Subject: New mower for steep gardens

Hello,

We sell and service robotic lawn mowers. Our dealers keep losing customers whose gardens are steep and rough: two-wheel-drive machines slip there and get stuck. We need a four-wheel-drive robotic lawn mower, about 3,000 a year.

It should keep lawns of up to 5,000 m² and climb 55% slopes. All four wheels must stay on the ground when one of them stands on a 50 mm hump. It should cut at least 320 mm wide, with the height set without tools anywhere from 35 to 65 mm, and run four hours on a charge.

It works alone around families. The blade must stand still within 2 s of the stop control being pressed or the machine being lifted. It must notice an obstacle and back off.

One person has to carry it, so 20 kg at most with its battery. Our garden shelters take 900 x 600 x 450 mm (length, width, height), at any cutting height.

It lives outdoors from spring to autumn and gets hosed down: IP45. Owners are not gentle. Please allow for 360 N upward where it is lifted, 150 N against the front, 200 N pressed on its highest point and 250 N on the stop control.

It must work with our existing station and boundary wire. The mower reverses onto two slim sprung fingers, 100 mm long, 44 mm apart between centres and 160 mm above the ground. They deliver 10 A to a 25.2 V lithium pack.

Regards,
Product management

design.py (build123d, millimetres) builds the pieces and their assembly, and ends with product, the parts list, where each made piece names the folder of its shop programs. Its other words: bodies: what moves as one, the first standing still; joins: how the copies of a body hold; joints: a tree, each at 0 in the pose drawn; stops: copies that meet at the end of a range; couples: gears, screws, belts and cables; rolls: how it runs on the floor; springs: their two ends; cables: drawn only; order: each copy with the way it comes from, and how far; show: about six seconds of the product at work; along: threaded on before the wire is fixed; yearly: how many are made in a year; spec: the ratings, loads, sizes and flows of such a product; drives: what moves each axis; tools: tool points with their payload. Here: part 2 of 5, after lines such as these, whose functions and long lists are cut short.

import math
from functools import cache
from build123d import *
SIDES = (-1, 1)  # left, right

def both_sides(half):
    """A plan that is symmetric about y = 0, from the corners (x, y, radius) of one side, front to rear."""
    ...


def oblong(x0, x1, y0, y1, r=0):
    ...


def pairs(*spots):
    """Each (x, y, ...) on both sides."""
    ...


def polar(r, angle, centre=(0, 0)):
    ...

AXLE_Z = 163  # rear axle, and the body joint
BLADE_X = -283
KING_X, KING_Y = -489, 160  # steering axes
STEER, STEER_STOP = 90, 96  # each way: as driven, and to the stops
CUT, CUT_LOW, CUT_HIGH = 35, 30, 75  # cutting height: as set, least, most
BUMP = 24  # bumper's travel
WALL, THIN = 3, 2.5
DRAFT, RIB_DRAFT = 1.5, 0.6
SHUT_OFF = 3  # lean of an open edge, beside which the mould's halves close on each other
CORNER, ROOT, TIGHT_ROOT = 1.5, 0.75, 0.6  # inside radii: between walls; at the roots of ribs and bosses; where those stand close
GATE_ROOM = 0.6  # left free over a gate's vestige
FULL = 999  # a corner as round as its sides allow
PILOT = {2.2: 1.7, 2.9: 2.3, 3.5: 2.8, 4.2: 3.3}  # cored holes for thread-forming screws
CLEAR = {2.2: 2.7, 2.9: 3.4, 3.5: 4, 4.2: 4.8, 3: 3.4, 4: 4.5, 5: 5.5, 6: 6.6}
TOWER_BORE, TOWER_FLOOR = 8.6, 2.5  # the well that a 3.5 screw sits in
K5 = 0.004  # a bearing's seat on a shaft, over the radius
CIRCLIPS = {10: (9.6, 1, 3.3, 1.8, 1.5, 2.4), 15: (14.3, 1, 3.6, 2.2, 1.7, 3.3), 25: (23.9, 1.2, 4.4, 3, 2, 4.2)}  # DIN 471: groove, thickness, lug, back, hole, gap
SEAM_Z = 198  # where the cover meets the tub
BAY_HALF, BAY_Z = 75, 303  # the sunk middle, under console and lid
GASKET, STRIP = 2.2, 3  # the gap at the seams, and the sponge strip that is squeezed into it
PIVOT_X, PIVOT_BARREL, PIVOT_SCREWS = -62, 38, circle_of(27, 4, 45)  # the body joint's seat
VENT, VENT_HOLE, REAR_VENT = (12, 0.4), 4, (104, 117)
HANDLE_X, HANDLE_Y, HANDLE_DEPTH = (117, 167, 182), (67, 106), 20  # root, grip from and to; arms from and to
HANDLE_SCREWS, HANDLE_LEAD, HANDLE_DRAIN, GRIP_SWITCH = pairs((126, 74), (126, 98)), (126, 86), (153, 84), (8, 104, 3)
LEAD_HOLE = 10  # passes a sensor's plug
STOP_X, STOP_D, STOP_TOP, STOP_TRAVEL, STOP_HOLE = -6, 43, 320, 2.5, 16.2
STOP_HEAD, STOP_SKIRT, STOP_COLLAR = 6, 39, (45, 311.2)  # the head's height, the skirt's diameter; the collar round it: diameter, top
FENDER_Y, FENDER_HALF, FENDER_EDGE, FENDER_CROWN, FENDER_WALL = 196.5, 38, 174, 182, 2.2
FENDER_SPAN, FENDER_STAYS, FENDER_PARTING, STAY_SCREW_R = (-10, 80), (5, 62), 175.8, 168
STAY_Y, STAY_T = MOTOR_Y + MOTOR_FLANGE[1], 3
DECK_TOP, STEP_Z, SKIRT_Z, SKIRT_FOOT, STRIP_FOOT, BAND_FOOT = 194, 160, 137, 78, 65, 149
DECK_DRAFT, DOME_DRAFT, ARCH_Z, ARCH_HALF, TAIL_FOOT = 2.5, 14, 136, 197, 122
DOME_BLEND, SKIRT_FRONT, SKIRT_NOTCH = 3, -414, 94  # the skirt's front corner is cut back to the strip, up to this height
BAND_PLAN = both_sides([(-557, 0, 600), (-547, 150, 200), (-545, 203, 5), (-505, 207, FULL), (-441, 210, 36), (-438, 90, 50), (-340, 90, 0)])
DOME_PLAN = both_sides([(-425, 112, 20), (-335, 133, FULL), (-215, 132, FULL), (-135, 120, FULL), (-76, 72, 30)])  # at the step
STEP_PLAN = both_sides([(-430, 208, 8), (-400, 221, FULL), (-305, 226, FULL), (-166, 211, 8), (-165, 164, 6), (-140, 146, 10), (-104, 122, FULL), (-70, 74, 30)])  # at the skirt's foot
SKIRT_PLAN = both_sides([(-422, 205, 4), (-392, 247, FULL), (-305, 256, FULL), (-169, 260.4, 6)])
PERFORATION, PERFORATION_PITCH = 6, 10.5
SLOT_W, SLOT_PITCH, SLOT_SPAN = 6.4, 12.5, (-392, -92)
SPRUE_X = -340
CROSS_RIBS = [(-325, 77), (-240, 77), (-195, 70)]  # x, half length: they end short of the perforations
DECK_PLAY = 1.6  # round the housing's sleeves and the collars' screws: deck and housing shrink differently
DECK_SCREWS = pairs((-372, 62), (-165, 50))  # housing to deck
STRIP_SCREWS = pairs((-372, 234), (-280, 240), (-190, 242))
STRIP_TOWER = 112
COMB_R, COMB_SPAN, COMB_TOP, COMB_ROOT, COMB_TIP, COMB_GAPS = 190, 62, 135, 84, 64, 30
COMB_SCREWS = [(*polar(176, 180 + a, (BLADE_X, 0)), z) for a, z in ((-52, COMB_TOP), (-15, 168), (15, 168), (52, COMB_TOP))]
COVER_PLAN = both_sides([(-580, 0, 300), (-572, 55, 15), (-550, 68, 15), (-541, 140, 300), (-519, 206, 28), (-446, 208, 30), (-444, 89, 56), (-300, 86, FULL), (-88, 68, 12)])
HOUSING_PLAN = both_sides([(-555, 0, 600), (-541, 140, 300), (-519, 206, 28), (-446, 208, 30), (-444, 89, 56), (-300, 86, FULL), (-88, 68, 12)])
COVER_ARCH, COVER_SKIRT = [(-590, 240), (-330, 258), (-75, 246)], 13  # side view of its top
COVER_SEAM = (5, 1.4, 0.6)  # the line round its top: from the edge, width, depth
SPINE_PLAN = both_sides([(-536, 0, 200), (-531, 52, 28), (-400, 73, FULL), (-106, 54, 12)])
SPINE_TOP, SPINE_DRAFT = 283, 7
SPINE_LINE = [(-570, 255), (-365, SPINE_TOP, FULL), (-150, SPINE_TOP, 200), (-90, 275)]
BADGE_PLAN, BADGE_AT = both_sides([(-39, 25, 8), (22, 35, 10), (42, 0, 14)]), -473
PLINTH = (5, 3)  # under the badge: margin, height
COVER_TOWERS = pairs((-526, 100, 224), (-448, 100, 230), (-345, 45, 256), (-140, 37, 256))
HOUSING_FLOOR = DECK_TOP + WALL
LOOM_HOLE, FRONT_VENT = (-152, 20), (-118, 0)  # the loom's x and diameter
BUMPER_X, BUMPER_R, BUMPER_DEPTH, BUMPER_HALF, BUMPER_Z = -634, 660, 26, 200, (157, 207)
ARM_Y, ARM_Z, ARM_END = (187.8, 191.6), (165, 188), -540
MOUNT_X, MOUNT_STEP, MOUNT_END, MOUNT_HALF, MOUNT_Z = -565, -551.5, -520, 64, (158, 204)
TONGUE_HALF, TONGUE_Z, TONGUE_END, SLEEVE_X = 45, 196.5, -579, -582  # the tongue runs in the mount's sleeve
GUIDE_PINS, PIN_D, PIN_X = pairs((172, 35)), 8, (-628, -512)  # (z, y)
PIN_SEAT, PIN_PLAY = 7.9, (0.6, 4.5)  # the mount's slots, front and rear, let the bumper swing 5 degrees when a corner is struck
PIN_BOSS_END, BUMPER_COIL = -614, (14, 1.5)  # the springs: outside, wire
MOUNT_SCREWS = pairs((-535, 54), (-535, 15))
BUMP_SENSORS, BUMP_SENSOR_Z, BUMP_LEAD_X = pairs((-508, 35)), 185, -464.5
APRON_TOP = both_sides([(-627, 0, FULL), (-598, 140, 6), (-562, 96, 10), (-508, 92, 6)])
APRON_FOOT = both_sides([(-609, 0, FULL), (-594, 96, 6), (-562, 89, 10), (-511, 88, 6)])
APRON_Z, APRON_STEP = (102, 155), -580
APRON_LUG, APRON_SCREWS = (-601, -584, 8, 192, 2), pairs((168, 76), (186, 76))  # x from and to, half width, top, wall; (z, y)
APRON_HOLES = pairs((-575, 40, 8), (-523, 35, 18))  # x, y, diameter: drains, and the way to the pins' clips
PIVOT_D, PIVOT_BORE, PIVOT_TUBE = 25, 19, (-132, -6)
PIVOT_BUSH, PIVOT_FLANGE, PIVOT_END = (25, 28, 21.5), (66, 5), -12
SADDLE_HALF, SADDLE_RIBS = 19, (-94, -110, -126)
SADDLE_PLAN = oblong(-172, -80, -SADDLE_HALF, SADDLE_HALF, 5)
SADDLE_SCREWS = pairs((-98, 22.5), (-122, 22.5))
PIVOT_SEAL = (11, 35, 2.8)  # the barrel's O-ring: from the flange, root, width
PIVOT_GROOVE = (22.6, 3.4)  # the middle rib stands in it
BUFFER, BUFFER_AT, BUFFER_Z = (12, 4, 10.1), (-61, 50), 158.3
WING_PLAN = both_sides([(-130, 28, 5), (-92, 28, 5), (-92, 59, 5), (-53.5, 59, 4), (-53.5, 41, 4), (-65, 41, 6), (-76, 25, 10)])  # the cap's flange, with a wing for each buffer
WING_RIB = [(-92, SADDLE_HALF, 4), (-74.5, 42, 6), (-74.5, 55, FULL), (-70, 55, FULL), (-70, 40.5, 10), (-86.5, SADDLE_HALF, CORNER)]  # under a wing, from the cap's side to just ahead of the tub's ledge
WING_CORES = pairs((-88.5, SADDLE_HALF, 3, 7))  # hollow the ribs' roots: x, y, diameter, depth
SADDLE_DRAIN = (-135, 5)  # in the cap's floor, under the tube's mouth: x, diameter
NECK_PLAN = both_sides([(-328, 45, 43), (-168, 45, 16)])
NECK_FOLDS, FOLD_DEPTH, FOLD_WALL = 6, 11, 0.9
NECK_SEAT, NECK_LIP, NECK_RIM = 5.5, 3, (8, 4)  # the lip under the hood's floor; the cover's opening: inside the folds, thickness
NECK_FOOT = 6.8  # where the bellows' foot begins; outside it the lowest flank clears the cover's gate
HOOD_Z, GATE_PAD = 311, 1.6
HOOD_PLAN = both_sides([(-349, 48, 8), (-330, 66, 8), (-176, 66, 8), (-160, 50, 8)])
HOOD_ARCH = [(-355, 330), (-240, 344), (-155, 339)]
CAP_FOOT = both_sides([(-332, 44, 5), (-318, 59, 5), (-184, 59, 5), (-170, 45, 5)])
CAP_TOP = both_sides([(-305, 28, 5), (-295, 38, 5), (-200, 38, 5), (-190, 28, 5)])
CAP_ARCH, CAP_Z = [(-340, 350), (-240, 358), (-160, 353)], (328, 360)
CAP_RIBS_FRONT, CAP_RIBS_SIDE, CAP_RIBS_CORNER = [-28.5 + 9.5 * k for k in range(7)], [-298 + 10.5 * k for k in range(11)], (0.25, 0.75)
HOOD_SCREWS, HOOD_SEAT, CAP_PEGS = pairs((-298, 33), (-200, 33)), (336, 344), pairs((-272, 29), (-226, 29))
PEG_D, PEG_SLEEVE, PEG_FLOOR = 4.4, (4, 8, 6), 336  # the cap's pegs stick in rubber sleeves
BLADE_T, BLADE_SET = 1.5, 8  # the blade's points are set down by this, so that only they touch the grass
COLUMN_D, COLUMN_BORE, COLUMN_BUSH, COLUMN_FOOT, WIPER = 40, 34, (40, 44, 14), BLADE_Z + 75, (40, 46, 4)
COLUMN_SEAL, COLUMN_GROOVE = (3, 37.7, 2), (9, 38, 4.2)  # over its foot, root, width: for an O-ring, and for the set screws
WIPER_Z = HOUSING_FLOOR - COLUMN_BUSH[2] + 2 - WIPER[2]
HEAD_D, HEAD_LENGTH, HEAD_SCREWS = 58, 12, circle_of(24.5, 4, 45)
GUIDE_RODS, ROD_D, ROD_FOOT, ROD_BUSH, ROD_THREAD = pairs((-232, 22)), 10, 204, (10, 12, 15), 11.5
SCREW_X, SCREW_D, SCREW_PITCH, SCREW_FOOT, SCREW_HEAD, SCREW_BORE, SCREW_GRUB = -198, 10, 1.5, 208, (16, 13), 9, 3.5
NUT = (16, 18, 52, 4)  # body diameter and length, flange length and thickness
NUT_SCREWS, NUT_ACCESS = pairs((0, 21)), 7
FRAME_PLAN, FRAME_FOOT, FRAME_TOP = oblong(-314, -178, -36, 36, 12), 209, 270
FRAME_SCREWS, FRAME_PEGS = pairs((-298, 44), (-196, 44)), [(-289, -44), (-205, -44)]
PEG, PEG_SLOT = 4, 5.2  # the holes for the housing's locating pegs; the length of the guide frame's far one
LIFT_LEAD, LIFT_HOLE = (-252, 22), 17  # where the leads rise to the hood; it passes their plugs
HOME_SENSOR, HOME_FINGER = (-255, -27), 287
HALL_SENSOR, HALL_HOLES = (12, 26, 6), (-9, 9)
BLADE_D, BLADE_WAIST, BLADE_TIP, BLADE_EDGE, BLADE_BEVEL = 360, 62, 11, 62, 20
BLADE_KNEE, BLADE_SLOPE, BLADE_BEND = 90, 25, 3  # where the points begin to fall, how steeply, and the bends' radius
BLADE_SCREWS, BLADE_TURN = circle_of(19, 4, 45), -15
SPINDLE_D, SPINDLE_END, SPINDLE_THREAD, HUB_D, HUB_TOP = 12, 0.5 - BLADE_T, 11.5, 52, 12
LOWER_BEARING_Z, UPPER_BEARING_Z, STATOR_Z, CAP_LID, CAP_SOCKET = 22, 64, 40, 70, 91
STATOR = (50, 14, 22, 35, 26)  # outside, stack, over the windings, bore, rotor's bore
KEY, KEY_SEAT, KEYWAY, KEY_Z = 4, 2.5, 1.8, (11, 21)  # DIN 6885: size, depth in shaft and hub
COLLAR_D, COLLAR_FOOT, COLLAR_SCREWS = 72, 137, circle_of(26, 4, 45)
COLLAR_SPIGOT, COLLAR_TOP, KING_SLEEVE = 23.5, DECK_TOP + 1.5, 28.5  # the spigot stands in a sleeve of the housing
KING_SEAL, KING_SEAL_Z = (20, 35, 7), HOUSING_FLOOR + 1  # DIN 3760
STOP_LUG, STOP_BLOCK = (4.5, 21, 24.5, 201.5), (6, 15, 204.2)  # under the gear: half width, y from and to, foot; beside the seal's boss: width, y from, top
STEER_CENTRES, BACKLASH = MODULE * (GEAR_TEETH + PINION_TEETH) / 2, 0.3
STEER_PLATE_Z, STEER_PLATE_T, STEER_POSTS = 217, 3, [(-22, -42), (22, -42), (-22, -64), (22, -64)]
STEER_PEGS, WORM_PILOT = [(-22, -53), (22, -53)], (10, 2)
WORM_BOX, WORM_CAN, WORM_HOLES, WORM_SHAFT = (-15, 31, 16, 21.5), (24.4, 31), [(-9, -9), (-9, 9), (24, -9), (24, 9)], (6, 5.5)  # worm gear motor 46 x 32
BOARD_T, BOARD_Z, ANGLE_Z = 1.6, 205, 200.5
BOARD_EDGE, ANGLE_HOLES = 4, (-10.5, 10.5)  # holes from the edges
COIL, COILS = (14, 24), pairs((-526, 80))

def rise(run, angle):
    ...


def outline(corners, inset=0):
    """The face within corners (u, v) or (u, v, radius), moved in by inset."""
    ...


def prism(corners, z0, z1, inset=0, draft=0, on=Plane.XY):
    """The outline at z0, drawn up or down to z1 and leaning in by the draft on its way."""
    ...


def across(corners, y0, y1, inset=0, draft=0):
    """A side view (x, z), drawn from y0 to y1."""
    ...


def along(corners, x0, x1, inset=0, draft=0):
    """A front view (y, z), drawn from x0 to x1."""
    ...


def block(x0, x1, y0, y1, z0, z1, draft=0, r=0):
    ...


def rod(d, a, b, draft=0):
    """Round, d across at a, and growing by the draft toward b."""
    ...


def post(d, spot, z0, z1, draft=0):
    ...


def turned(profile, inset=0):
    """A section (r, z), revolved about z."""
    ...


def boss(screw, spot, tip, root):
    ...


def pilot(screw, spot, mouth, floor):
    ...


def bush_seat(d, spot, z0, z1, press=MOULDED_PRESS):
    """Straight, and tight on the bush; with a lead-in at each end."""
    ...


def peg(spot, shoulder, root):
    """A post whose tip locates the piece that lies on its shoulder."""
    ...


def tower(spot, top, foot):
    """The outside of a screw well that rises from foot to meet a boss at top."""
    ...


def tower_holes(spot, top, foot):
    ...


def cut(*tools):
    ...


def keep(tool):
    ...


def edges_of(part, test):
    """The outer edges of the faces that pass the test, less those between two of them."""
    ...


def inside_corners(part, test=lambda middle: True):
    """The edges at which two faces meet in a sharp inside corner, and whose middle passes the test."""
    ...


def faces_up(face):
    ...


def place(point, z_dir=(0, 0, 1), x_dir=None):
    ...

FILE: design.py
def make_stop_button():
    """z = 0 is its top. Its skirt is guided in the well and meets the cover, so that a blow spares the switch."""
    r, skirt, rim = STOP_D / 2, STOP_SKIRT / 2, BAY_Z + STOP_TRAVEL - STOP_TOP
    with BuildPart() as button:
        add(turned([(0, 0), (r - 0.2, 0, 3), (r, -STOP_HEAD), (skirt + 0.1, -STOP_HEAD, ROOT), (skirt, rim), (skirt - 1.6, rim), (skirt - 1.8, -2.2, 1), (5, -2.2, ROOT), (4.8, -7), (3.05, -7), (3.05, -2.2), (0, -2.2)]))
    return button.part


def fender_arc(y, drop=0):
    """Radius of the fender's top at y from its middle."""
    return FENDER_CROWN - drop - (FENDER_CROWN - FENDER_EDGE - 2) * (y / FENDER_HALF) ** 2


def fender_section(drop, base, half=FENDER_HALF):
    """The fender's crown lowered by drop, over a flat underside at radius base."""
    edge = fender_arc(half, drop)
    sides = Wire.make_polygon([(0, half, edge), (0, half - 0.05, base), (0, 0.05 - half, base), (0, -half, edge)], close=False)
    return Face(Wire([Edge.make_three_point_arc((0, -half, edge), (0, 0, fender_arc(0, drop)), (0, half, edge)), *sides.edges()]))


def fender_form(section):
    """The section swept about the axle, with a round nose at each end; its middle stands upright."""
    span = FENDER_SPAN[1] - FENDER_SPAN[0]
    half = [e for e in section.split(Plane.XZ, Keep.BOTTOM).edges() if e.center().Y > 0.01]
    faces = [Face.revolve(e.rotate(Axis.Y, -span / 2), span, Axis.Y) for e in half] + [Face.revolve(e, 180, Axis.Z).rotate(Axis.Y, -span / 2) for e in half]
    return Solid(Shell(faces + [face.rotate(Axis.Z, 180) for face in faces]))


def fender_stays():
    return [Rot(0, angle - sum(FENDER_SPAN) / 2, 0) for angle in FENDER_STAYS]


def fender_lug_side():
    """All that lies inboard of a lug's drafted face."""
    foot, head = [(FENDER_Y - STAY_Y + rise(STAY_SCREW_R + 3 - r, 0.65), r) for r in (155, 185)]
    return along([foot, (200, foot[1]), (200, head[1]), head], -22, 22)


def make_left_fender():
    """+y is its inner side."""
    lug, rim = FENDER_Y - STAY_Y, FENDER_PARTING
    crown = [(y, fender_arc(y, -2.2), FULL) for y in (-14, 0, 14)]
    rib = [(-29, FENDER_EDGE), (-29, fender_arc(29, -2)), *crown, (FENDER_HALF - 4, fender_arc(FENDER_HALF - 4, -2.2), 10), (lug + 4.8, rim + 2.7), (lug + 4.8, FENDER_EDGE)]
    with BuildPart() as fender:
        with Locations(*fender_stays()):
            add(along(rib, -19, 19) & across([(-7, 187), (7, 187), (19, FENDER_EDGE), (-19, FENDER_EDGE)], -40, 60))
        cut(rod(2 * rim, (0, -60, 0), (0, 60, 0)))
        with Locations(*fender_stays()):
            add(across(oblong(-12, 12, STAY_SCREW_R - 6, rim + 1, 1.5), lug - 0.5, lug + 4.4, draft=1) & fender_lug_side())
            cut(*[rod(CLEAR[3], (x, 30, STAY_SCREW_R), (x, 60, STAY_SCREW_R)) for x in (-5, 5)])
        cut(Solid.revolve(fender_section(1, FENDER_EDGE - 4, FENDER_HALF - 1).rotate(Axis.Y, -60), 120, Axis.Y))
        add(fender_form((fender_section(0, FENDER_EDGE) - fender_section(FENDER_WALL, FENDER_EDGE - 4, FENDER_HALF + 1)).face()))
    return fender.part


def make_right_fender():
    with BuildPart() as fender:
        add(mirror(make_left_fender(), Plane.XZ, mode=Mode.PRIVATE))
    return fender.part


def handle_form(inset):
    (root, grip, end), (inner, outer), top = HANDLE_X, HANDLE_Y, SEAM_Z - GASKET - WALL
    half = [(end, inner + 13, 14), (root + 33, outer, 10), (root, outer, 4), (root, inner, 4), (grip, inner, 8)]
    return prism(both_sides(half[::-1]), top, top - HANDLE_DEPTH + inset, inset, DRAFT)


def make_handle():
    """With the notch in the tail, it leaves the hand 45 x 110. The grip switch's lead runs in one of its arms."""
    top = SEAM_Z - GASKET - WALL
    foot = top - HANDLE_DEPTH
    with BuildPart() as handle:
        add(handle_form(0))
        fillet(handle.edges().group_by(Axis.Z)[0], 2.5)
        cut(handle_form(WALL))
        fillet(inside_corners(handle.part), CORNER)
        add([post(TOWER_BORE + 4.4, s, top, foot + 2, RIB_DRAFT) for s in HANDLE_SCREWS])
        cut(*[post(TOWER_BORE, s, top - WALL, foot - 1, RIB_DRAFT) for s in HANDLE_SCREWS], *[post(CLEAR[4.2], s, top, foot - 1) for s in HANDLE_SCREWS])
        cut(*[post(LEAD_HOLE, s, foot, foot + WALL) for s in pairs(HANDLE_DRAIN)])
    return handle.part


# ======== Deck
@cache
def deck_form(inset):
    foot = SKIRT_FOOT - 20 * bool(inset)
    with BuildPart() as form:
        for plan, z0, z1, grown, draft, r in ((SKIRT_PLAN, foot, SKIRT_Z, rise(SKIRT_FOOT - foot, DECK_DRAFT), DECK_DRAFT, 2), (STEP_PLAN, foot, STEP_Z, rise(SKIRT_FOOT - foot, DECK_DRAFT), DECK_DRAFT, 4),
                                              (DOME_PLAN, STEP_Z - 6, DECK_TOP, rise(6, DOME_DRAFT), DOME_DRAFT, 4), (BAND_PLAN, BAND_FOOT - 20 * bool(inset), DECK_TOP, rise(20 * bool(inset), DRAFT), DRAFT, 2)):
            edge = r - inset
            if inset == WALL and edge < 0:  # a tight edge is rounded inside too
                plan, edge = [(x, y, corner and max(corner, 8)) for x, y, corner in plan], CORNER
            tier = prism(plan, z0, z1 - inset, inset - grown, draft)
            add(tier.fillet(edge, edges_of(tier, faces_up)) if edge > 0.6 else tier)
        if not inset:  # the dome is blended into the step
            flank = edges_of(form.part, lambda f: f.bounding_box().max.Z > STEP_Z + 1)
            fillet([e for e in edges_of(form.part, lambda f: abs(f.center().Z - STEP_Z) < 0.01) if e in flank], DOME_BLEND)
            fillet(inside_corners(form.part, lambda p: abs(p.Z - SKIRT_Z) < 0.01), CORNER)
    return form.part


def deck_way(x0, x1, y0, y1, top):
    """An opening of this size at its top, which widens down to the deck's lower edge."""
    return block(x0, x1, y0, y1, top, SKIRT_FOOT - 2, -SHUT_OFF)


def deck_openings():
    """What is left open along the deck's lower edge: the arch behind the front wheels, the tail, the bumper's ways."""
    roof, mount, arch_foot = DECK_TOP - WALL, MOUNT_HALF + 1, ARCH_HALF + rise(ARCH_Z - 40, SHUT_OFF)
    return [along([(-arch_foot, 40), (-ARCH_HALF, ARCH_Z, 16), (ARCH_HALF, ARCH_Z, 16), (arch_foot, 40)], -460, -400), deck_way(-460, SKIRT_FRONT - 1, -240, 240, SKIRT_NOTCH),
            deck_way(-173, -50, -157, 157, TAIL_FOOT), block(-560, MOUNT_STEP + 0.5, -mount, mount, roof, DECK_TOP + 1, SHUT_OFF), deck_way(-560, -540, -mount, mount, roof),
            *[deck_way(-555, -535, *sorted((side * (ARM_Y[0] - 1), side * (ARM_Y[1] + 1))), ARM_Z[1] + 1.2) for side in SIDES]]


def deck_tail():
    """Room for the pivot cap."""
    return deck_way(-83, -60, -BUFFER_AT[1] - 14, BUFFER_AT[1] + 14, AXLE_Z + 0.3)


def walk(plan, inset, x0, x1, pitch):
    """Places at even steps along the +y side of a plan, each with its outward normal."""
    wire = outline(plan, inset).outer_wire()
    spots = [(wire.position_at(s / wire.length), wire.tangent_at(s / wire.length)) for s in (k * pitch for k in range(int(wire.length / pitch)))]
    return [(p, Vector(t.Y, -t.X)) for p, t in spots if x0 < p.X < x1 and p.Y > 0]


def deck_vents():
    """Holes in the dome's top, and the patch of holes on the step."""
    housing, holes = outline(HOUSING_PLAN, -2), []
    for row in range(4):
        spots = walk(DOME_PLAN, 21 + 8.5 * row, SLOT_SPAN[0] - 8, SLOT_SPAN[1], PERFORATION_PITCH / 2)[row % 2::2]
        holes += [(p.X, p.Y, PERFORATION) for p, _ in spots if not housing.is_inside(p)]
    for row in range(6):
        count = 14 - 2 * row
        holes += [(-412 + 11.5 * k + 5.75 * (row % 2), 203 - 9 * row + 12 * math.sin(min(k + row % 2 / 2, 9) / 6), PERFORATION - max(k - count + 6, 0) * 0.4) for k in range(count)]
    return [post(d, (x, y), STEP_Z - WALL - 1, DECK_TOP + 1) for x, y, d in pairs(*holes)]


def deck_slots():
    """In the dome's flank."""
    slot = block(-6.5, 8.5, -SLOT_W / 2, SLOT_W / 2, STEP_Z + 2, DECK_TOP + 1, -RIB_DRAFT, 3)
    return [place((p.X, side * p.Y, 0), x_dir=(n.X, side * n.Y, 0)) * slot for p, n in walk(DOME_PLAN, 8, *SLOT_SPAN, SLOT_PITCH) for side in SIDES]


def steering_spots(side, spots):
    """Places given in a steering unit's own frame, where +y points outward."""
    return [(KING_X + side * x, side * (KING_Y + y)) for x, y in spots]


def collar_screws():
    return [s for side in SIDES for s in steering_spots(side, COLLAR_SCREWS)]


def floor_holes(collar_hole=CLEAR[4.2]):
    """Holes that pass through both the deck and the housing's floor: (diameter, place)."""
    return [(collar_hole, s) for s in collar_screws()] + [(CLEAR[4.2], s) for s in MOUNT_SCREWS] + [(LOOM_HOLE[1], (LOOM_HOLE[0], 0))] + [(LEAD_HOLE, (BUMP_LEAD_X, y)) for _, y in BUMP_SENSORS] + [(VENT_HOLE, FRONT_VENT)]


def sleeve_hole(d, spot):
    """In the deck's roof; its chamfer leads a sleeve of the housing in, and clears its root."""
    return Pos(*spot, DECK_TOP) * turned([(0, -WALL), (d / 2, -WALL), (d / 2, -1), (d / 2 + 1, 0), (0, 0)])


def make_deck():
    roof = DECK_TOP - WALL
    with BuildPart() as deck:
        add(prism(SADDLE_PLAN, AXLE_Z + 0.3, DECK_TOP, 0, -RIB_DRAFT) - prism(SADDLE_PLAN, AXLE_Z, DECK_TOP, WALL, RIB_DRAFT))  # box round the body joint's tube
        add([block(x - 1.3, x + 1.3, -SADDLE_HALF + 1, SADDLE_HALF - 1, AXLE_Z + 0.3, DECK_TOP, -RIB_DRAFT) for x in SADDLE_RIBS])
        add([prism(SADDLE_PLAN, roof, DECK_TOP, -12)] + [boss(4.2, s, AXLE_Z + 0.3, DECK_TOP) for s in SADDLE_SCREWS])
        fillet(inside_corners(deck.part), ROOT)
        add([boss(3.5, s, s[2], DECK_TOP) for s in COMB_SCREWS] + [boss(3.5, s, STRIP_TOWER, SKIRT_Z) for s in STRIP_SCREWS] + [boss(4.2, s, roof - 14, DECK_TOP) for s in DECK_SCREWS])
        add([boss(2.9, (x, y + u), BUMP_SENSOR_Z, DECK_TOP) for x, y in BUMP_SENSORS for u in HALL_HOLES])
        add([block(x - 1.4, x + 1.4, -half, half, DECK_TOP, roof - 16, RIB_DRAFT) for x, half in CROSS_RIBS])
        keep(deck_form(WALL / 2))
        add(deck_form(0) - deck_form(WALL))
        fillet(inside_corners(deck.part, lambda p: min(abs(p.Z + WALL - z) for z in (SKIRT_Z, STEP_Z, DECK_TOP)) < 0.01), ROOT)
        cut(*deck_openings())
        cut(deck_tail(), *pivot_seat())
        cut(*[post(d, s, roof - 2, DECK_TOP) for d, s in floor_holes(4.2 + DECK_PLAY) + [(11, s) for s in COVER_TOWERS]])
        cut(*[sleeve_hole(KING_SLEEVE + DECK_PLAY, s) for s in pairs((KING_X, KING_Y))], sleeve_hole(COLUMN_BUSH[1] + 9, (BLADE_X, 0)))
        cut(*[pilot(3.5, s, s[2], min(s[2] + 21, roof if s[2] > STEP_Z else STEP_Z - WALL)) for s in COMB_SCREWS], *[pilot(3.5, s, STRIP_TOWER, SKIRT_Z - WALL) for s in STRIP_SCREWS])
        cut(*[pilot(4.2, s, DECK_TOP, roof - 12) for s in DECK_SCREWS], *[pilot(4.2, s, AXLE_Z, roof) for s in SADDLE_SCREWS], *[pilot(2.9, (x, y + u), BUMP_SENSOR_Z, DECK_TOP) for x, y in BUMP_SENSORS for u in HALL_HOLES])
        cut(*[block(-526, -508, *sorted((side * 204, side * 215)), 162, 200, -1) for side in SIDES])  # recesses beside the bumper's arms
        cut(*deck_vents(), *deck_slots())
    return deck.part


def strip_span(side):
    return block(SKIRT_FRONT, -160, *sorted((side * 208, side * 270)), STRIP_FOOT, SKIRT_FOOT, DECK_DRAFT)


def make_left_strip():
    """Lengthens the side skirt."""
    grown = rise(SKIRT_FOOT - STRIP_FOOT, DECK_DRAFT)
    spots = [s for s in STRIP_SCREWS if s[1] < 0]
    with BuildPart() as strip:
        add(prism(SKIRT_PLAN, STRIP_FOOT, SKIRT_FOOT - 0.4, -grown, DECK_DRAFT))
        cut(prism(SKIRT_PLAN, STRIP_FOOT, SKIRT_FOOT - 0.4 - THIN, THIN - grown, DECK_DRAFT), prism([(-420, -200), (-360, -222), (-160, -230), (-160, 270), (-420, 270)], STRIP_FOOT, SKIRT_FOOT, draft=DECK_DRAFT))
        keep(strip_span(-1))
        add([tower(s, STRIP_TOWER, SKIRT_FOOT - 1) for s in spots])
        cut(*[h for s in spots for h in tower_holes(s, STRIP_TOWER, STRIP_FOOT)])
    return strip.part


def make_right_strip():
    with BuildPart() as strip:
        add(mirror(make_left_strip(), Plane.XZ, mode=Mode.PRIVATE))
    return strip.part


def comb_span():
    return Pos(BLADE_X, 0, 0) * prism([(0, 0), polar(400, 180 - COMB_SPAN), (-400, 0), polar(400, 180 + COMB_SPAN)], COMB_TIP, COMB_TOP, draft=SHUT_OFF)


def comb_gaps():
    pitch, gap = (2 * COMB_SPAN - 7) / (COMB_GAPS - 1), block(COMB_R - 8, COMB_R + 4, -4.4, 4.4, COMB_TIP, COMB_ROOT, 3)
    return [Pos(BLADE_X, 0, 0) * gap.rotate(Axis.Z, 180 + (k - (COMB_GAPS - 1) / 2) * pitch) for k in range(COMB_GAPS)]

def make_comb():
    """Guards the blade's front; the grass passes between its teeth."""
    lean = rise(COMB_TOP - COMB_TIP, DRAFT)
    section = [(COMB_R - 24, COMB_TOP), (COMB_R - lean, COMB_TOP, 2), (COMB_R, COMB_TIP), (COMB_R - THIN, COMB_TIP), (COMB_R - lean - WALL, COMB_TOP - THIN), (COMB_R - 24.1, COMB_TOP - THIN)]
    with BuildPart() as comb:
        with Locations((BLADE_X, 0, 0)):
            add(Solid.revolve((Plane.XZ * outline(section)).rotate(Axis.Z, 180 - COMB_SPAN - 3), 2 * COMB_SPAN + 6, Axis.Z))
        keep(comb_span())
        cut(*comb_gaps())
        add([tower(s, s[2], COMB_TOP - 1) for s in COMB_SCREWS if s[2] > COMB_TOP])
        cut(*[h for s in COMB_SCREWS for h in (tower_holes(s, s[2], COMB_TOP - 4) if s[2] > COMB_TOP else [post(CLEAR[3.5], s, COMB_TOP - 4, COMB_TOP)])])
    return comb.part


# ======== Front housing and cover
def housing_form(inset):
    return prism(HOUSING_PLAN, 258, DECK_TOP + inset, WALL + inset, 1)


def steering_stops():
    """The gear's lug meets these before the angle sensor's turn is used up, or the hub motor's lead is wrung."""
    (half, _, end, _), (width, root, top) = STOP_LUG, STOP_BLOCK
    stops = [Rot(0, 0, -hand * STEER_STOP) * block(*sorted((hand * half, hand * (half + width))), root, end, top, HOUSING_FLOOR, -RIB_DRAFT) for hand in SIDES]
    return [unit(side) * stop for side in SIDES for stop in stops]


def make_front_housing():
    floor, kings, seal_top = HOUSING_FLOOR, pairs((KING_X, KING_Y)), KING_SEAL_Z + KING_SEAL[2]
    bush_d, bush_length = COLUMN_BUSH[1:]
    posts = [s for side in SIDES for s in steering_spots(side, STEER_POSTS)]
    angle_posts = [s for side in SIDES for s in steering_spots(side, [(u, -STEER_CENTRES) for u in ANGLE_HOLES])]
    with BuildPart() as housing:
        add(housing_form(0))
        keep(under(COVER_ARCH, THIN + GASKET))
        cut(housing_form(WALL))
        fillet(inside_corners(housing.part), CORNER)
        add([tower(s, s[2], floor) for s in COVER_TOWERS] + [boss(3.5, s, STEER_PLATE_Z, floor) for s in posts] + [boss(4.2, s, FRAME_FOOT, floor) for s in FRAME_SCREWS])
        add([boss(2.9, s, BOARD_Z, floor) for s in front_board_screws()] + [boss(2.2, s, ANGLE_Z, floor) for s in angle_posts])
        add(post(bush_d + 7, (BLADE_X, 0), WIPER_Z, DECK_TOP, 1))  # sleeve for the column's lower bush and its wiper
        add([post(KING_SEAL[1] + 5, s, seal_top, floor, 1) for s in kings] + [post(KING_SLEEVE, s, DECK_TOP - WALL + 0.2, DECK_TOP, 1) for s in kings])
        add(steering_stops())
        add([peg(s, STEER_PLATE_Z, floor) for side in SIDES for s in steering_spots(side, STEER_PEGS)] + [peg(s, FRAME_FOOT, floor) for s in FRAME_PEGS])
        add([post(COIL[0] + 4.5, s, floor + 10, floor, 1) for s in COILS] + [post(ROD_D - 2, s, ROD_FOOT + CUT_LOW - CUT, floor, 1) for s in GUIDE_RODS])
        fillet(inside_corners(housing.part), TIGHT_ROOT)
        cut(*[h for s in COVER_TOWERS for h in tower_holes(s, s[2], DECK_TOP)], *[pilot(3.5, s, STEER_PLATE_Z, floor) for s in posts], *[pilot(4.2, s, FRAME_FOOT, floor - 1) for s in FRAME_SCREWS])
        cut(*[pilot(2.9, s, BOARD_Z, floor - 1) for s in front_board_screws()], *[pilot(2.2, s, ANGLE_Z, floor - 1.8) for s in angle_posts], *[post(COIL[0] + 0.1, s, floor, floor + 10, RIB_DRAFT) for s in COILS])
        cut(post(WIPER[1] - 0.1, (BLADE_X, 0), WIPER_Z + WIPER[2], WIPER_Z, RIB_DRAFT), *[post(KING_SEAL[1] - 0.1, s, KING_SEAL_Z, seal_top, RIB_DRAFT) for s in kings])
        cut(*[post(KING_SEAL[1] - 4, s, floor, KING_SEAL_Z) for s in kings], *[post(COLLAR_SPIGOT, s, DECK_TOP - WALL, floor) for s in kings])
        cut(bush_seat(bush_d, (BLADE_X, 0), floor - bush_length + 2, floor), *[post(d, s, DECK_TOP, floor) for d, s in floor_holes() + [(CLEAR[4.2], s) for s in DECK_SCREWS]])
        cut(post(10, (SPRUE_X, 0), DECK_TOP + GATE_ROOM, DECK_TOP, 30))  # over the deck's gate
    return housing.part


@cache
def front_cover_form(inset):
    with BuildPart() as form:
        for plan, z0, draft, top, r in ((COVER_PLAN, 215, 1, under(COVER_ARCH, inset), 4), (SPINE_PLAN, 236, SPINE_DRAFT, across([(x, z - inset, *f) for x, z, *f in SPINE_LINE] + [(-90, 200), (-570, 200)], -100, 100), 4)):
            tier = prism(plan, z0, 290, inset - 0.4, draft) & top
            add(tier.fillet(r - inset, edges_of(tier, faces_up)))
        if not inset:
            fillet(inside_corners(form.part), CORNER)  # the spine's foot
        add(badge_place() * prism(BADGE_PLAN, -inset, -PLINTH[1] - 2 - inset, inset - PLINTH[0], -20))
    return form.part


def make_front_cover():
    with BuildPart() as cover:
        add([boss(3.5, s, s[2], 290).cut(pilot(3.5, s, s[2], 290)) for s in COVER_TOWERS])
        keep(front_cover_form(THIN / 2))
        add(front_cover_form(0) - front_cover_form(THIN) - under(COVER_ARCH, COVER_SKIRT))
        add(prism(NECK_PLAN, SPINE_TOP - NECK_RIM[1], SPINE_TOP, 1.5))  # the bellows is buttoned into this rim
        fillet(inside_corners(cover.part, lambda p: abs(p.Z - SPINE_TOP + THIN) < 0.01), ROOT)
        edge, width, depth = COVER_SEAM
        cut(prism(COVER_PLAN, 230, 270, edge) - prism(COVER_PLAN, 230, 270, edge + width) - under(COVER_ARCH, depth))
        cut(prism(NECK_PLAN, SPINE_TOP - NECK_RIM[1], SPINE_TOP, NECK_RIM[0], 1))
        nose = min(x for x, *_ in BADGE_PLAN)
        cut(badge_place() * block(nose - 0.2, nose + 1.8, -2.5, 2.5, -GATE_ROOM, 1, -20))  # under the badge's gate
    return cover.part


def make_badge():
    with BuildPart() as badge:
        add(prism(BADGE_PLAN, 0, 4.4, draft=12))
        fillet(badge.edges().group_by(Axis.Z)[-1], 1.5)
        cut(prism(BADGE_PLAN, 4.4, 3.4, 5.5, 15), prism(BADGE_PLAN, 0, 1.2, 3, 5))
    return badge.part


def badge_place():
    (x0, z0), (x1, z1, _) = SPINE_LINE[:2]
    return Pos(BADGE_AT, 0, z0 + (BADGE_AT - x0) * (z1 - z0) / (x1 - x0)) * Rot(0, -math.degrees(math.atan2(z1 - z0, x1 - x0)), 0) * Pos(0, 0, PLINTH[1])


# ======== Bumper
def bumper_arc(back):
    """All that lies behind the bumper's face, moved back."""
    return post(2 * (BUMPER_R - back), (BUMPER_X + BUMPER_R, 0), 100, 260)


def bumper_form(inset):
    form = along(oblong(-BUMPER_HALF, BUMPER_HALF, *BUMPER_Z, 6), -565, BUMPER_X - 5, inset, 1) & bumper_arc(inset)
    return form.fillet(5 - inset, edges_of(form, lambda f: f.normal_at().X < -0.5))


def lug_face(z, rear=False):
    """x of the front or rear face of the apron's lugs, which are drafted."""
    x, _, _, top, wall = APRON_LUG
    return x + wall + rise(top - z + 4, 0.5) if rear else x - rise(top - z, 0.5)


def make_bumper():
    """Its stroke takes up the mower's 3 J at full speed: 2 J in the springs, the rest in the braked wheels."""
    z0, z1 = BUMPER_Z
    with BuildPart() as bumper:
        add([along(oblong(y - 1, y + 1, z0, z1), -570, BUMPER_X, draft=-RIB_DRAFT) for y in (-150, -100, 100, 150)])  # ribs
        cut(bumper_arc(BUMPER_DEPTH - 2))
        add(along(oblong(-TONGUE_HALF, TONGUE_HALF, TONGUE_Z - 1.2, TONGUE_Z + 1.2), TONGUE_END, BUMPER_X, draft=-RIB_DRAFT))
        add([along(oblong(y - 1.1, y + 1.1, 164, 186), MOUNT_X - BUMP, BUMPER_X, draft=-RIB_DRAFT) for y in (-54, 54)])  # these meet the mount
        add([rod(PIN_D + 6, (PIN_BOSS_END, y, z), (BUMPER_X, y, z), 1) for z, y in GUIDE_PINS])
        add([rod(8.5, (lug_face(z), y, z), (BUMPER_X, y, z), RIB_DRAFT) for z, y in APRON_SCREWS])
        keep(bumper_form(WALL / 2).fuse(block(-600, -540, -70, 70, z0 + 3, z1 - 3)))
        cut(*[rod(PILOT[4.2], (lug_face(z), y, z), (BUMPER_X + 7.5, y, z), -RIB_DRAFT) for z, y in APRON_SCREWS])
        add(bumper_form(0) - bumper_form(WALL) - bumper_arc(BUMPER_DEPTH))
        add([along(oblong(*sorted((side * (ARM_Y[0] + 1.2), side * ARM_Y[1])), *ARM_Z), ARM_END, -612, draft=-RIB_DRAFT) & bumper_arc(WALL / 2) for side in SIDES])
        cut(*[drilled(PIN_SEAT, PIN_BOSS_END - PIN_X[0], (PIN_BOSS_END, y, z), (-1, 0, 0)) for z, y in GUIDE_PINS])
    return bumper.part


def mount_form(inset):
    foot = MOUNT_Z[0] - bool(inset)
    return block(MOUNT_X + inset, MOUNT_STEP - inset, -MOUNT_HALF + inset, MOUNT_HALF - inset, foot, MOUNT_Z[1] - inset, RIB_DRAFT, 3.5 - inset) + block(
        MOUNT_X + 4 + inset, MOUNT_END - inset, -MOUNT_HALF + 1 + inset, MOUNT_HALF - 1 - inset, foot, DECK_TOP - WALL - inset, RIB_DRAFT, 3.5 - inset)


def tongue_way():
    return along(oblong(-TONGUE_HALF - 1.5, TONGUE_HALF + 1.5, TONGUE_Z - 2.2, TONGUE_Z + 2.2), MOUNT_X + 5, SLEEVE_X - 1, draft=-RIB_DRAFT)


def pin_slots(wall):
    """In the mount's front (0) or rear (1) wall."""
    with BuildPart() as slots:
        with BuildSketch(Plane.YZ.offset((MOUNT_X - 1, MOUNT_END - 5)[wall])):
            with Locations(*[(y, z) for z, y in GUIDE_PINS]):
                SlotCenterToCenter(2 * PIN_PLAY[wall], PIN_D + 0.3)
        extrude(amount=6)
    return slots.solids()


def make_bumper_mount():
    top = DECK_TOP - WALL
    with BuildPart() as mount:
        add(mount_form(0) - mount_form(THIN))
        add(along(oblong(-TONGUE_HALF - 4, TONGUE_HALF + 4, TONGUE_Z - 4.8, TONGUE_Z + 4.8, 1.5), MOUNT_X + 1.5, SLEEVE_X, draft=RIB_DRAFT))
        add([boss(4.2, s, top - 17, top - 1) for s in MOUNT_SCREWS])
        fillet(inside_corners(mount.part), ROOT)
        cut(tongue_way(), *pin_slots(0), *pin_slots(1), *[pilot(4.2, s, top, top - 15) for s in MOUNT_SCREWS])
    return mount.part


def bumper_spring_length():
    return MOUNT_X + rise(GUIDE_PINS[0][0] - MOUNT_Z[0] - 6, RIB_DRAFT) - PIN_BOSS_END


def bumper_pin_section():
    r, length = PIN_D / 2, PIN_X[1] - PIN_X[0]
    return chamfered((0, 0), (r, 0, 0.6), *groove(r, MOUNT_END - PIN_X[0], 6, 0.8), (r, length, 0.5), (0, length))  # DIN 6799 6


def make_bumper_pin():
    """Knurled at its front end, and pressed into the bumper."""
    with BuildPart() as pin:
        add(turned(bumper_pin_section()))
    return pin.part


def apron_form(inset):
    with BuildPart() as form:
        loft([Pos(0, 0, APRON_Z[0] + inset) * outline(APRON_FOOT, inset), Pos(0, 0, APRON_Z[1] + bool(inset)) * outline(APRON_TOP, inset)], ruled=True)
    return form.part


def apron_step():
    return block(APRON_STEP, -460, -150, 150, BAND_FOOT - 0.5, 200, -3)


def apron_moulding():
    floor, (x0, x1, half, top, wall) = APRON_Z[0], APRON_LUG
    with BuildPart() as apron:
        for _, y in APRON_SCREWS[:2]:
            add(block(x0, x1, y - half, y + half, top, floor, -0.5) - block(x0 + wall, x1 + 5, y - half + wall, y + half - wall, top, floor, 0.5))
        keep(apron_form(THIN / 2).fuse(block(x0 - 2, x1 + 2, -100, 100, APRON_Z[1], top)))
        add(apron_form(0) - apron_form(THIN) - apron_step())
        add([block(x - 3.5, x + 3.5, y - 1.4, y + 1.4, floor, floor - 16, 1.2) for x, y in pairs((-551, 86), (-530, 86), (-518, 86))])  # teeth
        cut(*[post(d, (x, y), floor, floor + 4) for x, y, d in APRON_HOLES])
    return apron.part


def make_apron():
    """Hangs on the bumper by two lugs, so that low obstacles work it too."""
    with BuildPart() as apron:
        add(apron_moulding())
        cut(*[rod(CLEAR[4.2], (lug_face(z) - 1, y, z), (lug_face(z, True) + 1, y, z)) for z, y in APRON_SCREWS])
    return apron.part


# ======== Body joint
def pivot_seat():
    """The tube's seat in the deck's saddle and in the cap."""
    groove = SADDLE_RIBS[1]
    return [rod(PIVOT_D, (a, 0, AXLE_Z), (b, 0, AXLE_Z)) for a, b in ((PIVOT_TUBE[0] - 1, groove - 2), (groove + 2, -60))] + [rod(PIVOT_GROOVE[0] + 0.3, (groove - 3, 0, AXLE_Z), (groove + 3, 0, AXLE_Z))]


def make_pivot_cap():
    """Clamps the tube into the deck, hides the loom, and carries the roll buffers."""
    top, floor, (rear, front) = AXLE_Z - 0.3, AXLE_Z - 19, SADDLE_PLAN[2:]
    with BuildPart() as cap:
        add(prism(both_sides([front, *WING_RIB, rear]), top, floor, 0, DRAFT))
        add(prism(WING_PLAN, top, BUFFER_Z, 0, DRAFT))
        cut(prism(SADDLE_PLAN, top, floor + WALL, WALL, DRAFT))
        add([block(x - 1.3, x + 1.3, -SADDLE_HALF + 1.5, SADDLE_HALF - 1.5, top, floor + 1, -RIB_DRAFT) for x in SADDLE_RIBS])
        fillet(inside_corners(cap.part, lambda p: p.Z < BUFFER_Z + 0.1), CORNER)
        cut(*pivot_seat(), *[post(CLEAR[4.2], s, BUFFER_Z, top) for s in SADDLE_SCREWS], *[post(8.6, s, BUFFER_Z, floor - 1, 1) for s in SADDLE_SCREWS])
        cut(post(SADDLE_DRAIN[1], (SADDLE_DRAIN[0], 0), floor, floor + WALL, DRAFT), *[post(d, (x, y), top, top - depth, -DRAFT) for x, y, d, depth in WING_CORES])
    return cap.part


def chamfered(*corners):
    """A turned section (r, z) or (r, z, chamfer), with its chamfers drawn."""
    section = []
    for k, (r, z, *size) in enumerate(corners):
        if size:
            for other in (corners[k - 1], corners[(k + 1) % len(corners)]):
                run = math.dist((r, z), other[:2])
                section.append((r + (other[0] - r) * size[0] / run, z + (other[1] - z) * size[0] / run))
        else:
            section.append((r, z))
    return section


def groove(r, z, root, width):
    """The corners of a groove from z upward, in a section that rises there."""
    return [(r, z), (root / 2, z), (root / 2, z + width), (r, z + width)]


def pivot_clips():
    """x of the circlips' near faces."""
    return PIVOT_X - PIVOT_FLANGE[1] - 1.5 - 1.4, PIVOT_END + 1.5 + 0.1


def pivot_tube_section():
    """z is the robot's x."""
    r, bore, (a, b) = PIVOT_D / 2 - 0.025, PIVOT_BORE / 2, PIVOT_TUBE
    clips = [c for x in pivot_clips() for c in groove(r, x, CIRCLIPS[25][0], 1.3)]  # DIN 471 25
    return chamfered((bore, a, 0.8), (r, a, 0.8), *groove(r, SADDLE_RIBS[1] - PIVOT_GROOVE[1] / 2, *PIVOT_GROOVE), *clips, (r, b, 0.8), (bore, b, 0.8))


def make_pivot_tube():
    with BuildPart() as tube:
        add(turned(pivot_tube_section()))
    return tube.part


def pivot_housing_section():
    """z = 0 is the face that lies on the tub."""
    bore, barrel, (flange, t), length = PIVOT_BUSH[1] / 2 - 0.025, PIVOT_BARREL / 2, PIVOT_FLANGE, PIVOT_END - PIVOT_X
    return chamfered((bore, -t, 0.5), (flange / 2, -t, 0.5), (flange / 2, 0, 0.5), (barrel, 0), *groove(barrel, *PIVOT_SEAL), (barrel, length, 1), (bore, length, 0.5))


def make_pivot_housing():
    with BuildPart() as housing:
        add(turned(pivot_housing_section()))
        with Locations(*PIVOT_SCREWS):
            Hole(CLEAR[4.2] / 2)
    return housing.part


# ======== Hood and bellows
def under(arch, drop):
    line = [(x, z - drop) for x, z in arch]
    with BuildPart() as room:
        with BuildSketch(Plane.XZ):
            with BuildLine():
                ThreePointArc(*line)
                Polyline(line[2], (line[2][0], 150), (line[0][0], 150), line[0])
            make_face()
        extrude(amount=240, both=True)
    return room.part


def hood_form(inset):
    form = prism(HOOD_PLAN, HOOD_Z - 1 - bool(inset), 350, inset, DRAFT) & under(HOOD_ARCH, inset)
    return form.fillet(3.5 - inset, edges_of(form, faces_up))


def make_hood():
    with BuildPart() as hood:
        add(hood_form(0) - hood_form(THIN))
        add([block(x - 1, x + 1, y - 4, y + 4, HOOD_Z + WALL, 350, -RIB_DRAFT) & hood_form(1) for x, y in pairs((-285, 60.5), (-215, 60.5))])  # these stand on the floor
        add([post(8, s, *HOOD_SEAT) for s in HOOD_SCREWS] + [post(PEG_SLEEVE[1] + 3.6, s, PEG_FLOOR - 2, 350, RIB_DRAFT) & hood_form(1) for s in CAP_PEGS])
        fillet(inside_corners(hood.part), ROOT)
        cut(*[post(CLEAR[3.5], s, 320, 350) for s in HOOD_SCREWS], *[post(PEG_SLEEVE[1] - 0.3, s, PEG_FLOOR, 350, RIB_DRAFT) for s in CAP_PEGS])
    return hood.part


def hood_cap_form(inset, drop):
    with BuildPart() as form:
        loft([Pos(0, 0, CAP_Z[0]) * outline(CAP_FOOT, inset), Pos(0, 0, CAP_Z[1]) * outline(CAP_TOP, inset)], ruled=True)
        keep(under(CAP_ARCH, drop))
    return form.part


def make_hood_cap():
    with BuildPart() as cap:
        add([block(-340, -290, y - 1.7, y + 1.7, 330, 360, 1) for y in CAP_RIBS_FRONT] + [block(x - 1.7, x + 1.7, y - 15, y + 15, 330, 360, 1) for x in CAP_RIBS_SIDE for y in (-50, 50)])
        add([block(u - 20, u + 20, y - 1.7, y + 1.7, 330, 360, 1) for u, y in pairs(*[(-175, y) for y in CAP_RIBS_FRONT[4:]]) + [(-175, 0)]])
        for k, side, share in [(k, side, share) for k in (0, 2) for side in SIDES for share in CAP_RIBS_CORNER]:
            top, foot = [Vector(plan[k][0], side * plan[k][1]) * (1 - share) + Vector(plan[k + 1][0], side * plan[k + 1][1]) * share for plan in (CAP_TOP, CAP_FOOT)]
            add(place(top, x_dir=foot - top) * block(0, 40, -1.7, 1.7, 330, 360, 1))
        keep(hood_cap_form(-2.2, 4.5))
        add(hood_cap_form(0, 1.2))
        add(prism(CAP_TOP, 345, 360, 1, 8) & under(CAP_ARCH, 0))  # raised top plate
        cut(hood_cap_form(3, 3.5), under(HOOD_ARCH, 0))
        add([post(PEG_D, s, PEG_FLOOR + 2, 355, RIB_DRAFT) for s in CAP_PEGS])
    return cap.part


def bellows_section():
    """(inside the neck's plan, z): flat flanks between round crests and roots, a cuff for the hood's floor, and a foot with a bead."""
    t, flanks, (rim, rim_t) = FOLD_WALL, 2 * NECK_FOLDS, NECK_RIM
    low, high = SPINE_TOP + GATE_ROOM + t / 2, HOOD_Z - NECK_LIP - t
    step = (high - low) / (flanks - 1)
    r, bead = (step + t) / 2, SPINE_TOP - rim_t
    with BuildSketch() as section:
        for k in range(flanks):
            end = rim + 2 if k == 0 else NECK_SEAT if k == flanks - 1 else FOLD_DEPTH - r
            add(outline(oblong(r, end, low + k * step - t / 2, low + k * step + t / 2)))
        for k in range(flanks - 1):
            with Locations((FOLD_DEPTH - r if k % 2 else r, low + (k + 0.5) * step)):
                half = Circle(r, mode=Mode.PRIVATE) & Rectangle(r, 2 * r, align=(Align.MIN if k % 2 else Align.MAX, Align.CENTER), mode=Mode.PRIVATE)
                turn = half - Circle(r - t, mode=Mode.PRIVATE)
            add(turn)
        add(outline(oblong(NECK_SEAT - 2, NECK_SEAT, high, HOOD_Z)))
        add(outline([(rim - 0.15, SPINE_TOP), (rim - 0.15, bead), (rim - 1.2, bead), (rim - 1.2, bead - 0.7), (rim + 0.6, bead - 2.5), (rim + 2, bead - 2.5), (rim + 2, low), (NECK_FOOT, low), (NECK_FOOT, SPINE_TOP)]))
    return section.face()


def make_bellows():
    """Eleven flanks are free over 8; at the highest cut each rises 3.6 more, and leans by 27 degrees.
    Its cuff is bonded to the hood's floor; its foot is buttoned into the cover, and pulls out for service."""
    plan = outline(NECK_PLAN).outer_wire()
    with BuildPart() as bellows:
        sweep(Plane(plan @ 0, x_dir=Vector(0, 0, 1).cross(plan % 0), z_dir=plan % 0) * bellows_section(), plan)
    return bellows.part


def lift_motor_place():
    return place((SCREW_X, 0, HOOD_Z + WALL), (0, 0, -1), (-1, 0, 0))


def lift_motor_screws():
    return [(SCREW_X - u, v) for u, v in WORM_HOLES]


def head_screws():
    return [(BLADE_X + u, v) for u, v in HEAD_SCREWS]


def nut_screws():
    return [(SCREW_X + u, v) for u, v in NUT_SCREWS]


def make_hood_floor():
    """The carriage: column and guide rods hang from it, and the lift motor stands on it. It goes in with the nut already wound on its screw; rods and nut have play in their holes,
    and are screwed tight from above once it slides freely. With those four screws out it lifts off, whether the lift motor runs or not."""
    top, tail = HOOD_Z + WALL, HOOD_PLAN[3][0] - THIN - GASKET
    with BuildPart() as floor:
        add(prism(HOOD_PLAN, HOOD_Z, top, THIN + GASKET, DRAFT))
        add(prism(NECK_PLAN, HOOD_Z, HOOD_Z - NECK_LIP, NECK_SEAT, 1) - prism(NECK_PLAN, HOOD_Z, HOOD_Z - NECK_LIP, NECK_SEAT + 2.2))
        add([block(-322, -172, y - 1.2, y + 1.2, top, top + 12, 1) for y in (-36, 36)])
        add(block(tail - THIN, tail, -6, 6, HOOD_Z, HOOD_Z - GATE_PAD, DRAFT))  # takes the gate, below the gasket
        add([boss(3.5, s, HOOD_SEAT[0], top) for s in HOOD_SCREWS] + [post(8, HOME_SENSOR, HOME_FINGER, HOOD_Z, 1)] + [post(ROD_D + 5, s, HOOD_Z - 3, HOOD_Z, 1) for s in GUIDE_RODS])
        cut(*[pilot(3.5, s, HOOD_SEAT[0], top) for s in HOOD_SCREWS], post(4, HOME_SENSOR, HOME_FINGER + 2, top, 1), *[post(ROD_D + 0.6, s, HOOD_Z - 3, HOOD_Z) for s in GUIDE_RODS])
        holes = [(CLEAR[5], s) for s in GUIDE_RODS] + [(CLEAR[4], s) for s in head_screws()] + [(CLEAR[3], s) for s in lift_motor_screws()]
        cut(*[post(d, s, HOOD_Z, top) for d, s in holes + [(COLUMN_BORE, (BLADE_X, 0)), (WORM_SHAFT[0] + 1, (SCREW_X, 0)), (LIFT_HOLE, LIFT_LEAD)] + [(NUT_ACCESS, s) for s in nut_screws()]])
    return floor.part


# ======== Cutting height
def frame_form(inset):
    return prism(FRAME_PLAN, FRAME_FOOT - bool(inset), FRAME_TOP - inset, inset, 1)


def frame_seats():
    """Diameter, place and depth for each bush."""
    return [(COLUMN_BUSH[1], (BLADE_X, 0), COLUMN_BUSH[2] - 2)] + [(ROD_BUSH[1], s, ROD_BUSH[2] - 1) for s in GUIDE_RODS]


def make_guide_frame():
    roof = FRAME_TOP - WALL
    with BuildPart() as frame:
        add([frame_form(0)] + [block(x - 14, x + 14, -50, 50, FRAME_FOOT, FRAME_FOOT + WALL, DRAFT, 5) for x, _ in FRAME_SCREWS[::2]])
        cut(frame_form(WALL))
        fillet(inside_corners(frame.part), CORNER)
        add([post(d + 5, s, FRAME_TOP - depth, roof, 1) for d, s, depth in frame_seats()])
        screws = nut_screws() + [(HOME_SENSOR[0] + u, HOME_SENSOR[1]) for u in HALL_HOLES]
        add([boss(2.9, s, roof - 9, roof) for s in screws])
        fillet(inside_corners(frame.part), ROOT)
        cut(*[pilot(2.9, s, FRAME_TOP, roof - 7) for s in screws], *[post(CLEAR[4.2], s, FRAME_FOOT, FRAME_FOOT + WALL) for s in FRAME_SCREWS])
        with BuildSketch(Plane.XY.offset(FRAME_FOOT)):  # the peg beside the column locates the frame; the far one only keeps it from turning
            with Locations(FRAME_PEGS[0]):
                Circle(PEG / 2)
            with Locations(FRAME_PEGS[1]):
                SlotOverall(PEG_SLOT, PEG)
        extrude(amount=WALL, mode=Mode.SUBTRACT)
        cut(*[post(d, s, roof, FRAME_TOP) for d, s in ((NUT[0] + 1.4, (SCREW_X, 0)), (LIFT_HOLE, LIFT_LEAD))], *[bush_seat(d, s, FRAME_TOP - depth, FRAME_TOP) for d, s, depth in frame_seats()])
    return frame.part


def column_section():
    r, bore, length = COLUMN_D / 2 - 0.03, COLUMN_BORE / 2, HOOD_Z - COLUMN_FOOT
    return chamfered((bore, 0, 0.5), (r, 0, 1), *groove(r, *COLUMN_SEAL), *groove(r, *COLUMN_GROOVE), (r, length, 1), (bore, length, 0.5))


def make_column():
    with BuildPart() as column:
        add(turned(column_section()))
    return column.part


def column_head_section():
    """z = 0 is its top."""
    bore = COLUMN_D / 2 - 0.075
    return chamfered((bore, -HEAD_LENGTH, 0.8), (HEAD_D / 2, -HEAD_LENGTH, 0.5), (HEAD_D / 2, 0, 0.5), (bore, 0, 0.3))


def make_column_head():
    with BuildPart() as head:
        add(turned(column_head_section()))
        with Locations(*HEAD_SCREWS):
            Hole(2)  # M4
    return head.part


def rod_clip_z():
    """The circlips' top meets the bushes at the greatest cutting height."""
    return FRAME_TOP - ROD_BUSH[2] + 1 - (CUT_HIGH - CUT) - 1


def guide_rod_section():
    r, length = ROD_D / 2 - 0.025, HOOD_Z - ROD_FOOT
    return chamfered((0, 0), (r, 0, 0.8), *groove(r, rod_clip_z() - ROD_FOOT - 0.1, CIRCLIPS[10][0], 1.1), (r, length, 0.5), (0, length))  # DIN 471 10


def drilled(d, depth, at=(0, 0, 0), way=(0, 0, -1)):
    """A blind hole with the drill's point."""
    return place(at, way) * turned([(0, 0), (d / 2, 0), (d / 2, depth), (0, depth + 0.3 * d)])


def tapped(d, pitch, depth, at=(0, 0, 0), way=(0, 0, -1)):
    """A blind thread, with its core hole drilled three pitches further."""
    return drilled(round(d - pitch, 1), depth + 3 * pitch, at, way).fuse(place(at, way) * post(d, (0, 0), 0, depth))


def make_guide_rod():
    with BuildPart() as guide:
        add(turned(guide_rod_section()))
        cut(tapped(5, 0.8, ROD_THREAD, (0, 0, HOOD_Z - ROD_FOOT)))
    return guide.part


def lead_screw_section():
    """z = 0 is its top, under the thrust washer."""
    (head, length), foot, r = SCREW_HEAD, SCREW_FOOT - HOOD_Z + 1.6, SCREW_D / 2
    return chamfered((0, foot), (r, foot, 1), *groove(r, -length - 8, 7.8, 3)[:3], (r, -length - 5), (r, -length), (head / 2, -length, 0.5), (head / 2, 0, 0.5), (0, 0))


def make_lead_screw():
    with BuildPart() as screw:
        add(turned(lead_screw_section()))
        cut(drilled(WORM_SHAFT[0] + 0.1, SCREW_BORE), rod(4, (0, 0, -SCREW_GRUB), (-SCREW_HEAD[0], 0, -SCREW_GRUB)))  # M4 set screw
    return screw.part


def make_lift_nut():
    body, length, flange, t = NUT
    with BuildPart() as nut:
        add([block(-body / 2 - 1, body / 2 + 1, -flange / 2, flange / 2, 0, t, 1, body / 2), post(body, (0, 0), 0, t - length, -1)])
        with Locations(*NUT_SCREWS):
            Hole(CLEAR[3.5] / 2)
        Hole(SCREW_D / 2)  # M10
    return nut.part


# ======== Blade and its motor
def blade_corners():
    tip = math.degrees(math.asin(BLADE_TIP / BLADE_D * 2))
    return [c for a in range(0, 360, 90) for c in (polar(BLADE_D / 2, a - tip), polar(BLADE_D / 2, a + tip), (*polar(BLADE_WAIST, a + 45), 20))]

def blade_holes():
    return [(16, 0, 0)] + [(CLEAR[5], *s) for s in BLADE_SCREWS]


def blade_path():
    """The middle line (x, z) through two opposite points."""
    knee = BLADE_KNEE + BLADE_SET / math.tan(math.radians(BLADE_SLOPE))
    half = [(BLADE_KNEE, BLADE_T / 2), (knee, BLADE_T / 2 - BLADE_SET), (BLADE_D / 2 + 1, BLADE_T / 2 - BLADE_SET)]
    return [(-x, z) for x, z in half[::-1]] + half


def blade_edges():
    """The cutting edges, one on the leading side of each point, toward the tip and run out beyond it. The blade turns clockwise, seen from above."""
    corners = blade_corners()
    for tip, waist in zip(corners[3::3] + corners[:1], corners[2::3]):
        way = (Vector(*waist[:2]) - Vector(*tip)).normalized()
        yield Vector(*tip, -BLADE_SET) + way * BLADE_EDGE, Vector(*tip, -BLADE_SET) - way * 8


def make_blade():
    """z = 0 is the underside of its middle. It is kept light, 0.004 kg m2, so that its motor stops it in under 1.5 s."""
    run = BLADE_T / math.tan(math.radians(BLADE_BEVEL))
    with BuildPart() as blade:
        with PolarLocations(0, 2, 0, 180):
            add(Plane.XZ * folded(blade_path(), BLADE_T, BLADE_BEND, BLADE_WAIST))
        keep(prism(blade_corners(), -BLADE_SET, BLADE_T))
        cut(*[post(d, (x, y), 0, BLADE_T) for d, x, y in blade_holes()])
        for a, b in blade_edges():
            cut(prism([(0, 0), (2 * run, 2 * BLADE_T), (-1, 2 * BLADE_T), (-1, 0)], 0, (b - a).length, on=Plane(a, x_dir=Vector(0, 0, 1).cross(b - a), z_dir=b - a)))
    return blade.part


def blade_hub_section():
    """Its flange and neck run close to the motor case as a labyrinth; the spigot centres the blade."""
    bore, r = SPINDLE_D / 2, HUB_D / 2
    return chamfered((bore, -BLADE_T), (7.9, -BLADE_T, 0.4), (7.9, 0), (r, 0, 0.5), (r, HUB_TOP, 0.5), (10.5, HUB_TOP), (10.5, LOWER_BEARING_Z - 1, 0.5), (8.4, LOWER_BEARING_Z - 1), (8.4, LOWER_BEARING_Z), (bore, LOWER_BEARING_Z, 0.5))


def make_blade_hub():
    with BuildPart() as hub:
        add(turned(blade_hub_section()))
        with Locations(*BLADE_SCREWS):
            Hole(2.5)  # M5
        cut(block(0, SPINDLE_D / 2 + KEYWAY, -KEY / 2, KEY / 2, -BLADE_T, LOWER_BEARING_Z))  # keyway
    return hub.part


def spindle_section():
    r, rotor, shoulder = SPINDLE_D / 2, STATOR[4] / 2 - 0.015, LOWER_BEARING_Z + 8
    return chamfered((0, SPINDLE_END), (r - 0.01, SPINDLE_END, 0.5), (r - 0.01, LOWER_BEARING_Z - 0.5), (r + K5, LOWER_BEARING_Z), (r + K5, shoulder), (8, shoulder), (8, STATOR_Z - 4), (14, STATOR_Z - 4), (14, STATOR_Z - 2), (rotor, STATOR_Z - 2), (rotor, STATOR_Z + 16, 0.5), (5.5, STATOR_Z + 16),
                     (5.5, UPPER_BEARING_Z), (4 + K5, UPPER_BEARING_Z), (4 + K5, UPPER_BEARING_Z + 7, 0.5), (0, UPPER_BEARING_Z + 7))


def key_seat():
    z0, z1 = KEY_Z
    with BuildPart() as seat:
        with BuildSketch(Plane.YZ.offset(SPINDLE_D / 2 - KEY_SEAT)):
            with Locations((0, (z0 + z1) / 2)):
                SlotOverall(z1 - z0, KEY, rotation=90)
        extrude(amount=KEY)
    return seat.part


def make_spindle():
    with BuildPart() as spindle:
        add(turned(spindle_section()))
        cut(tapped(5, 0.8, SPINDLE_THREAD, (0, 0, SPINDLE_END), (0, 0, 1)), key_seat())
    return spindle.part
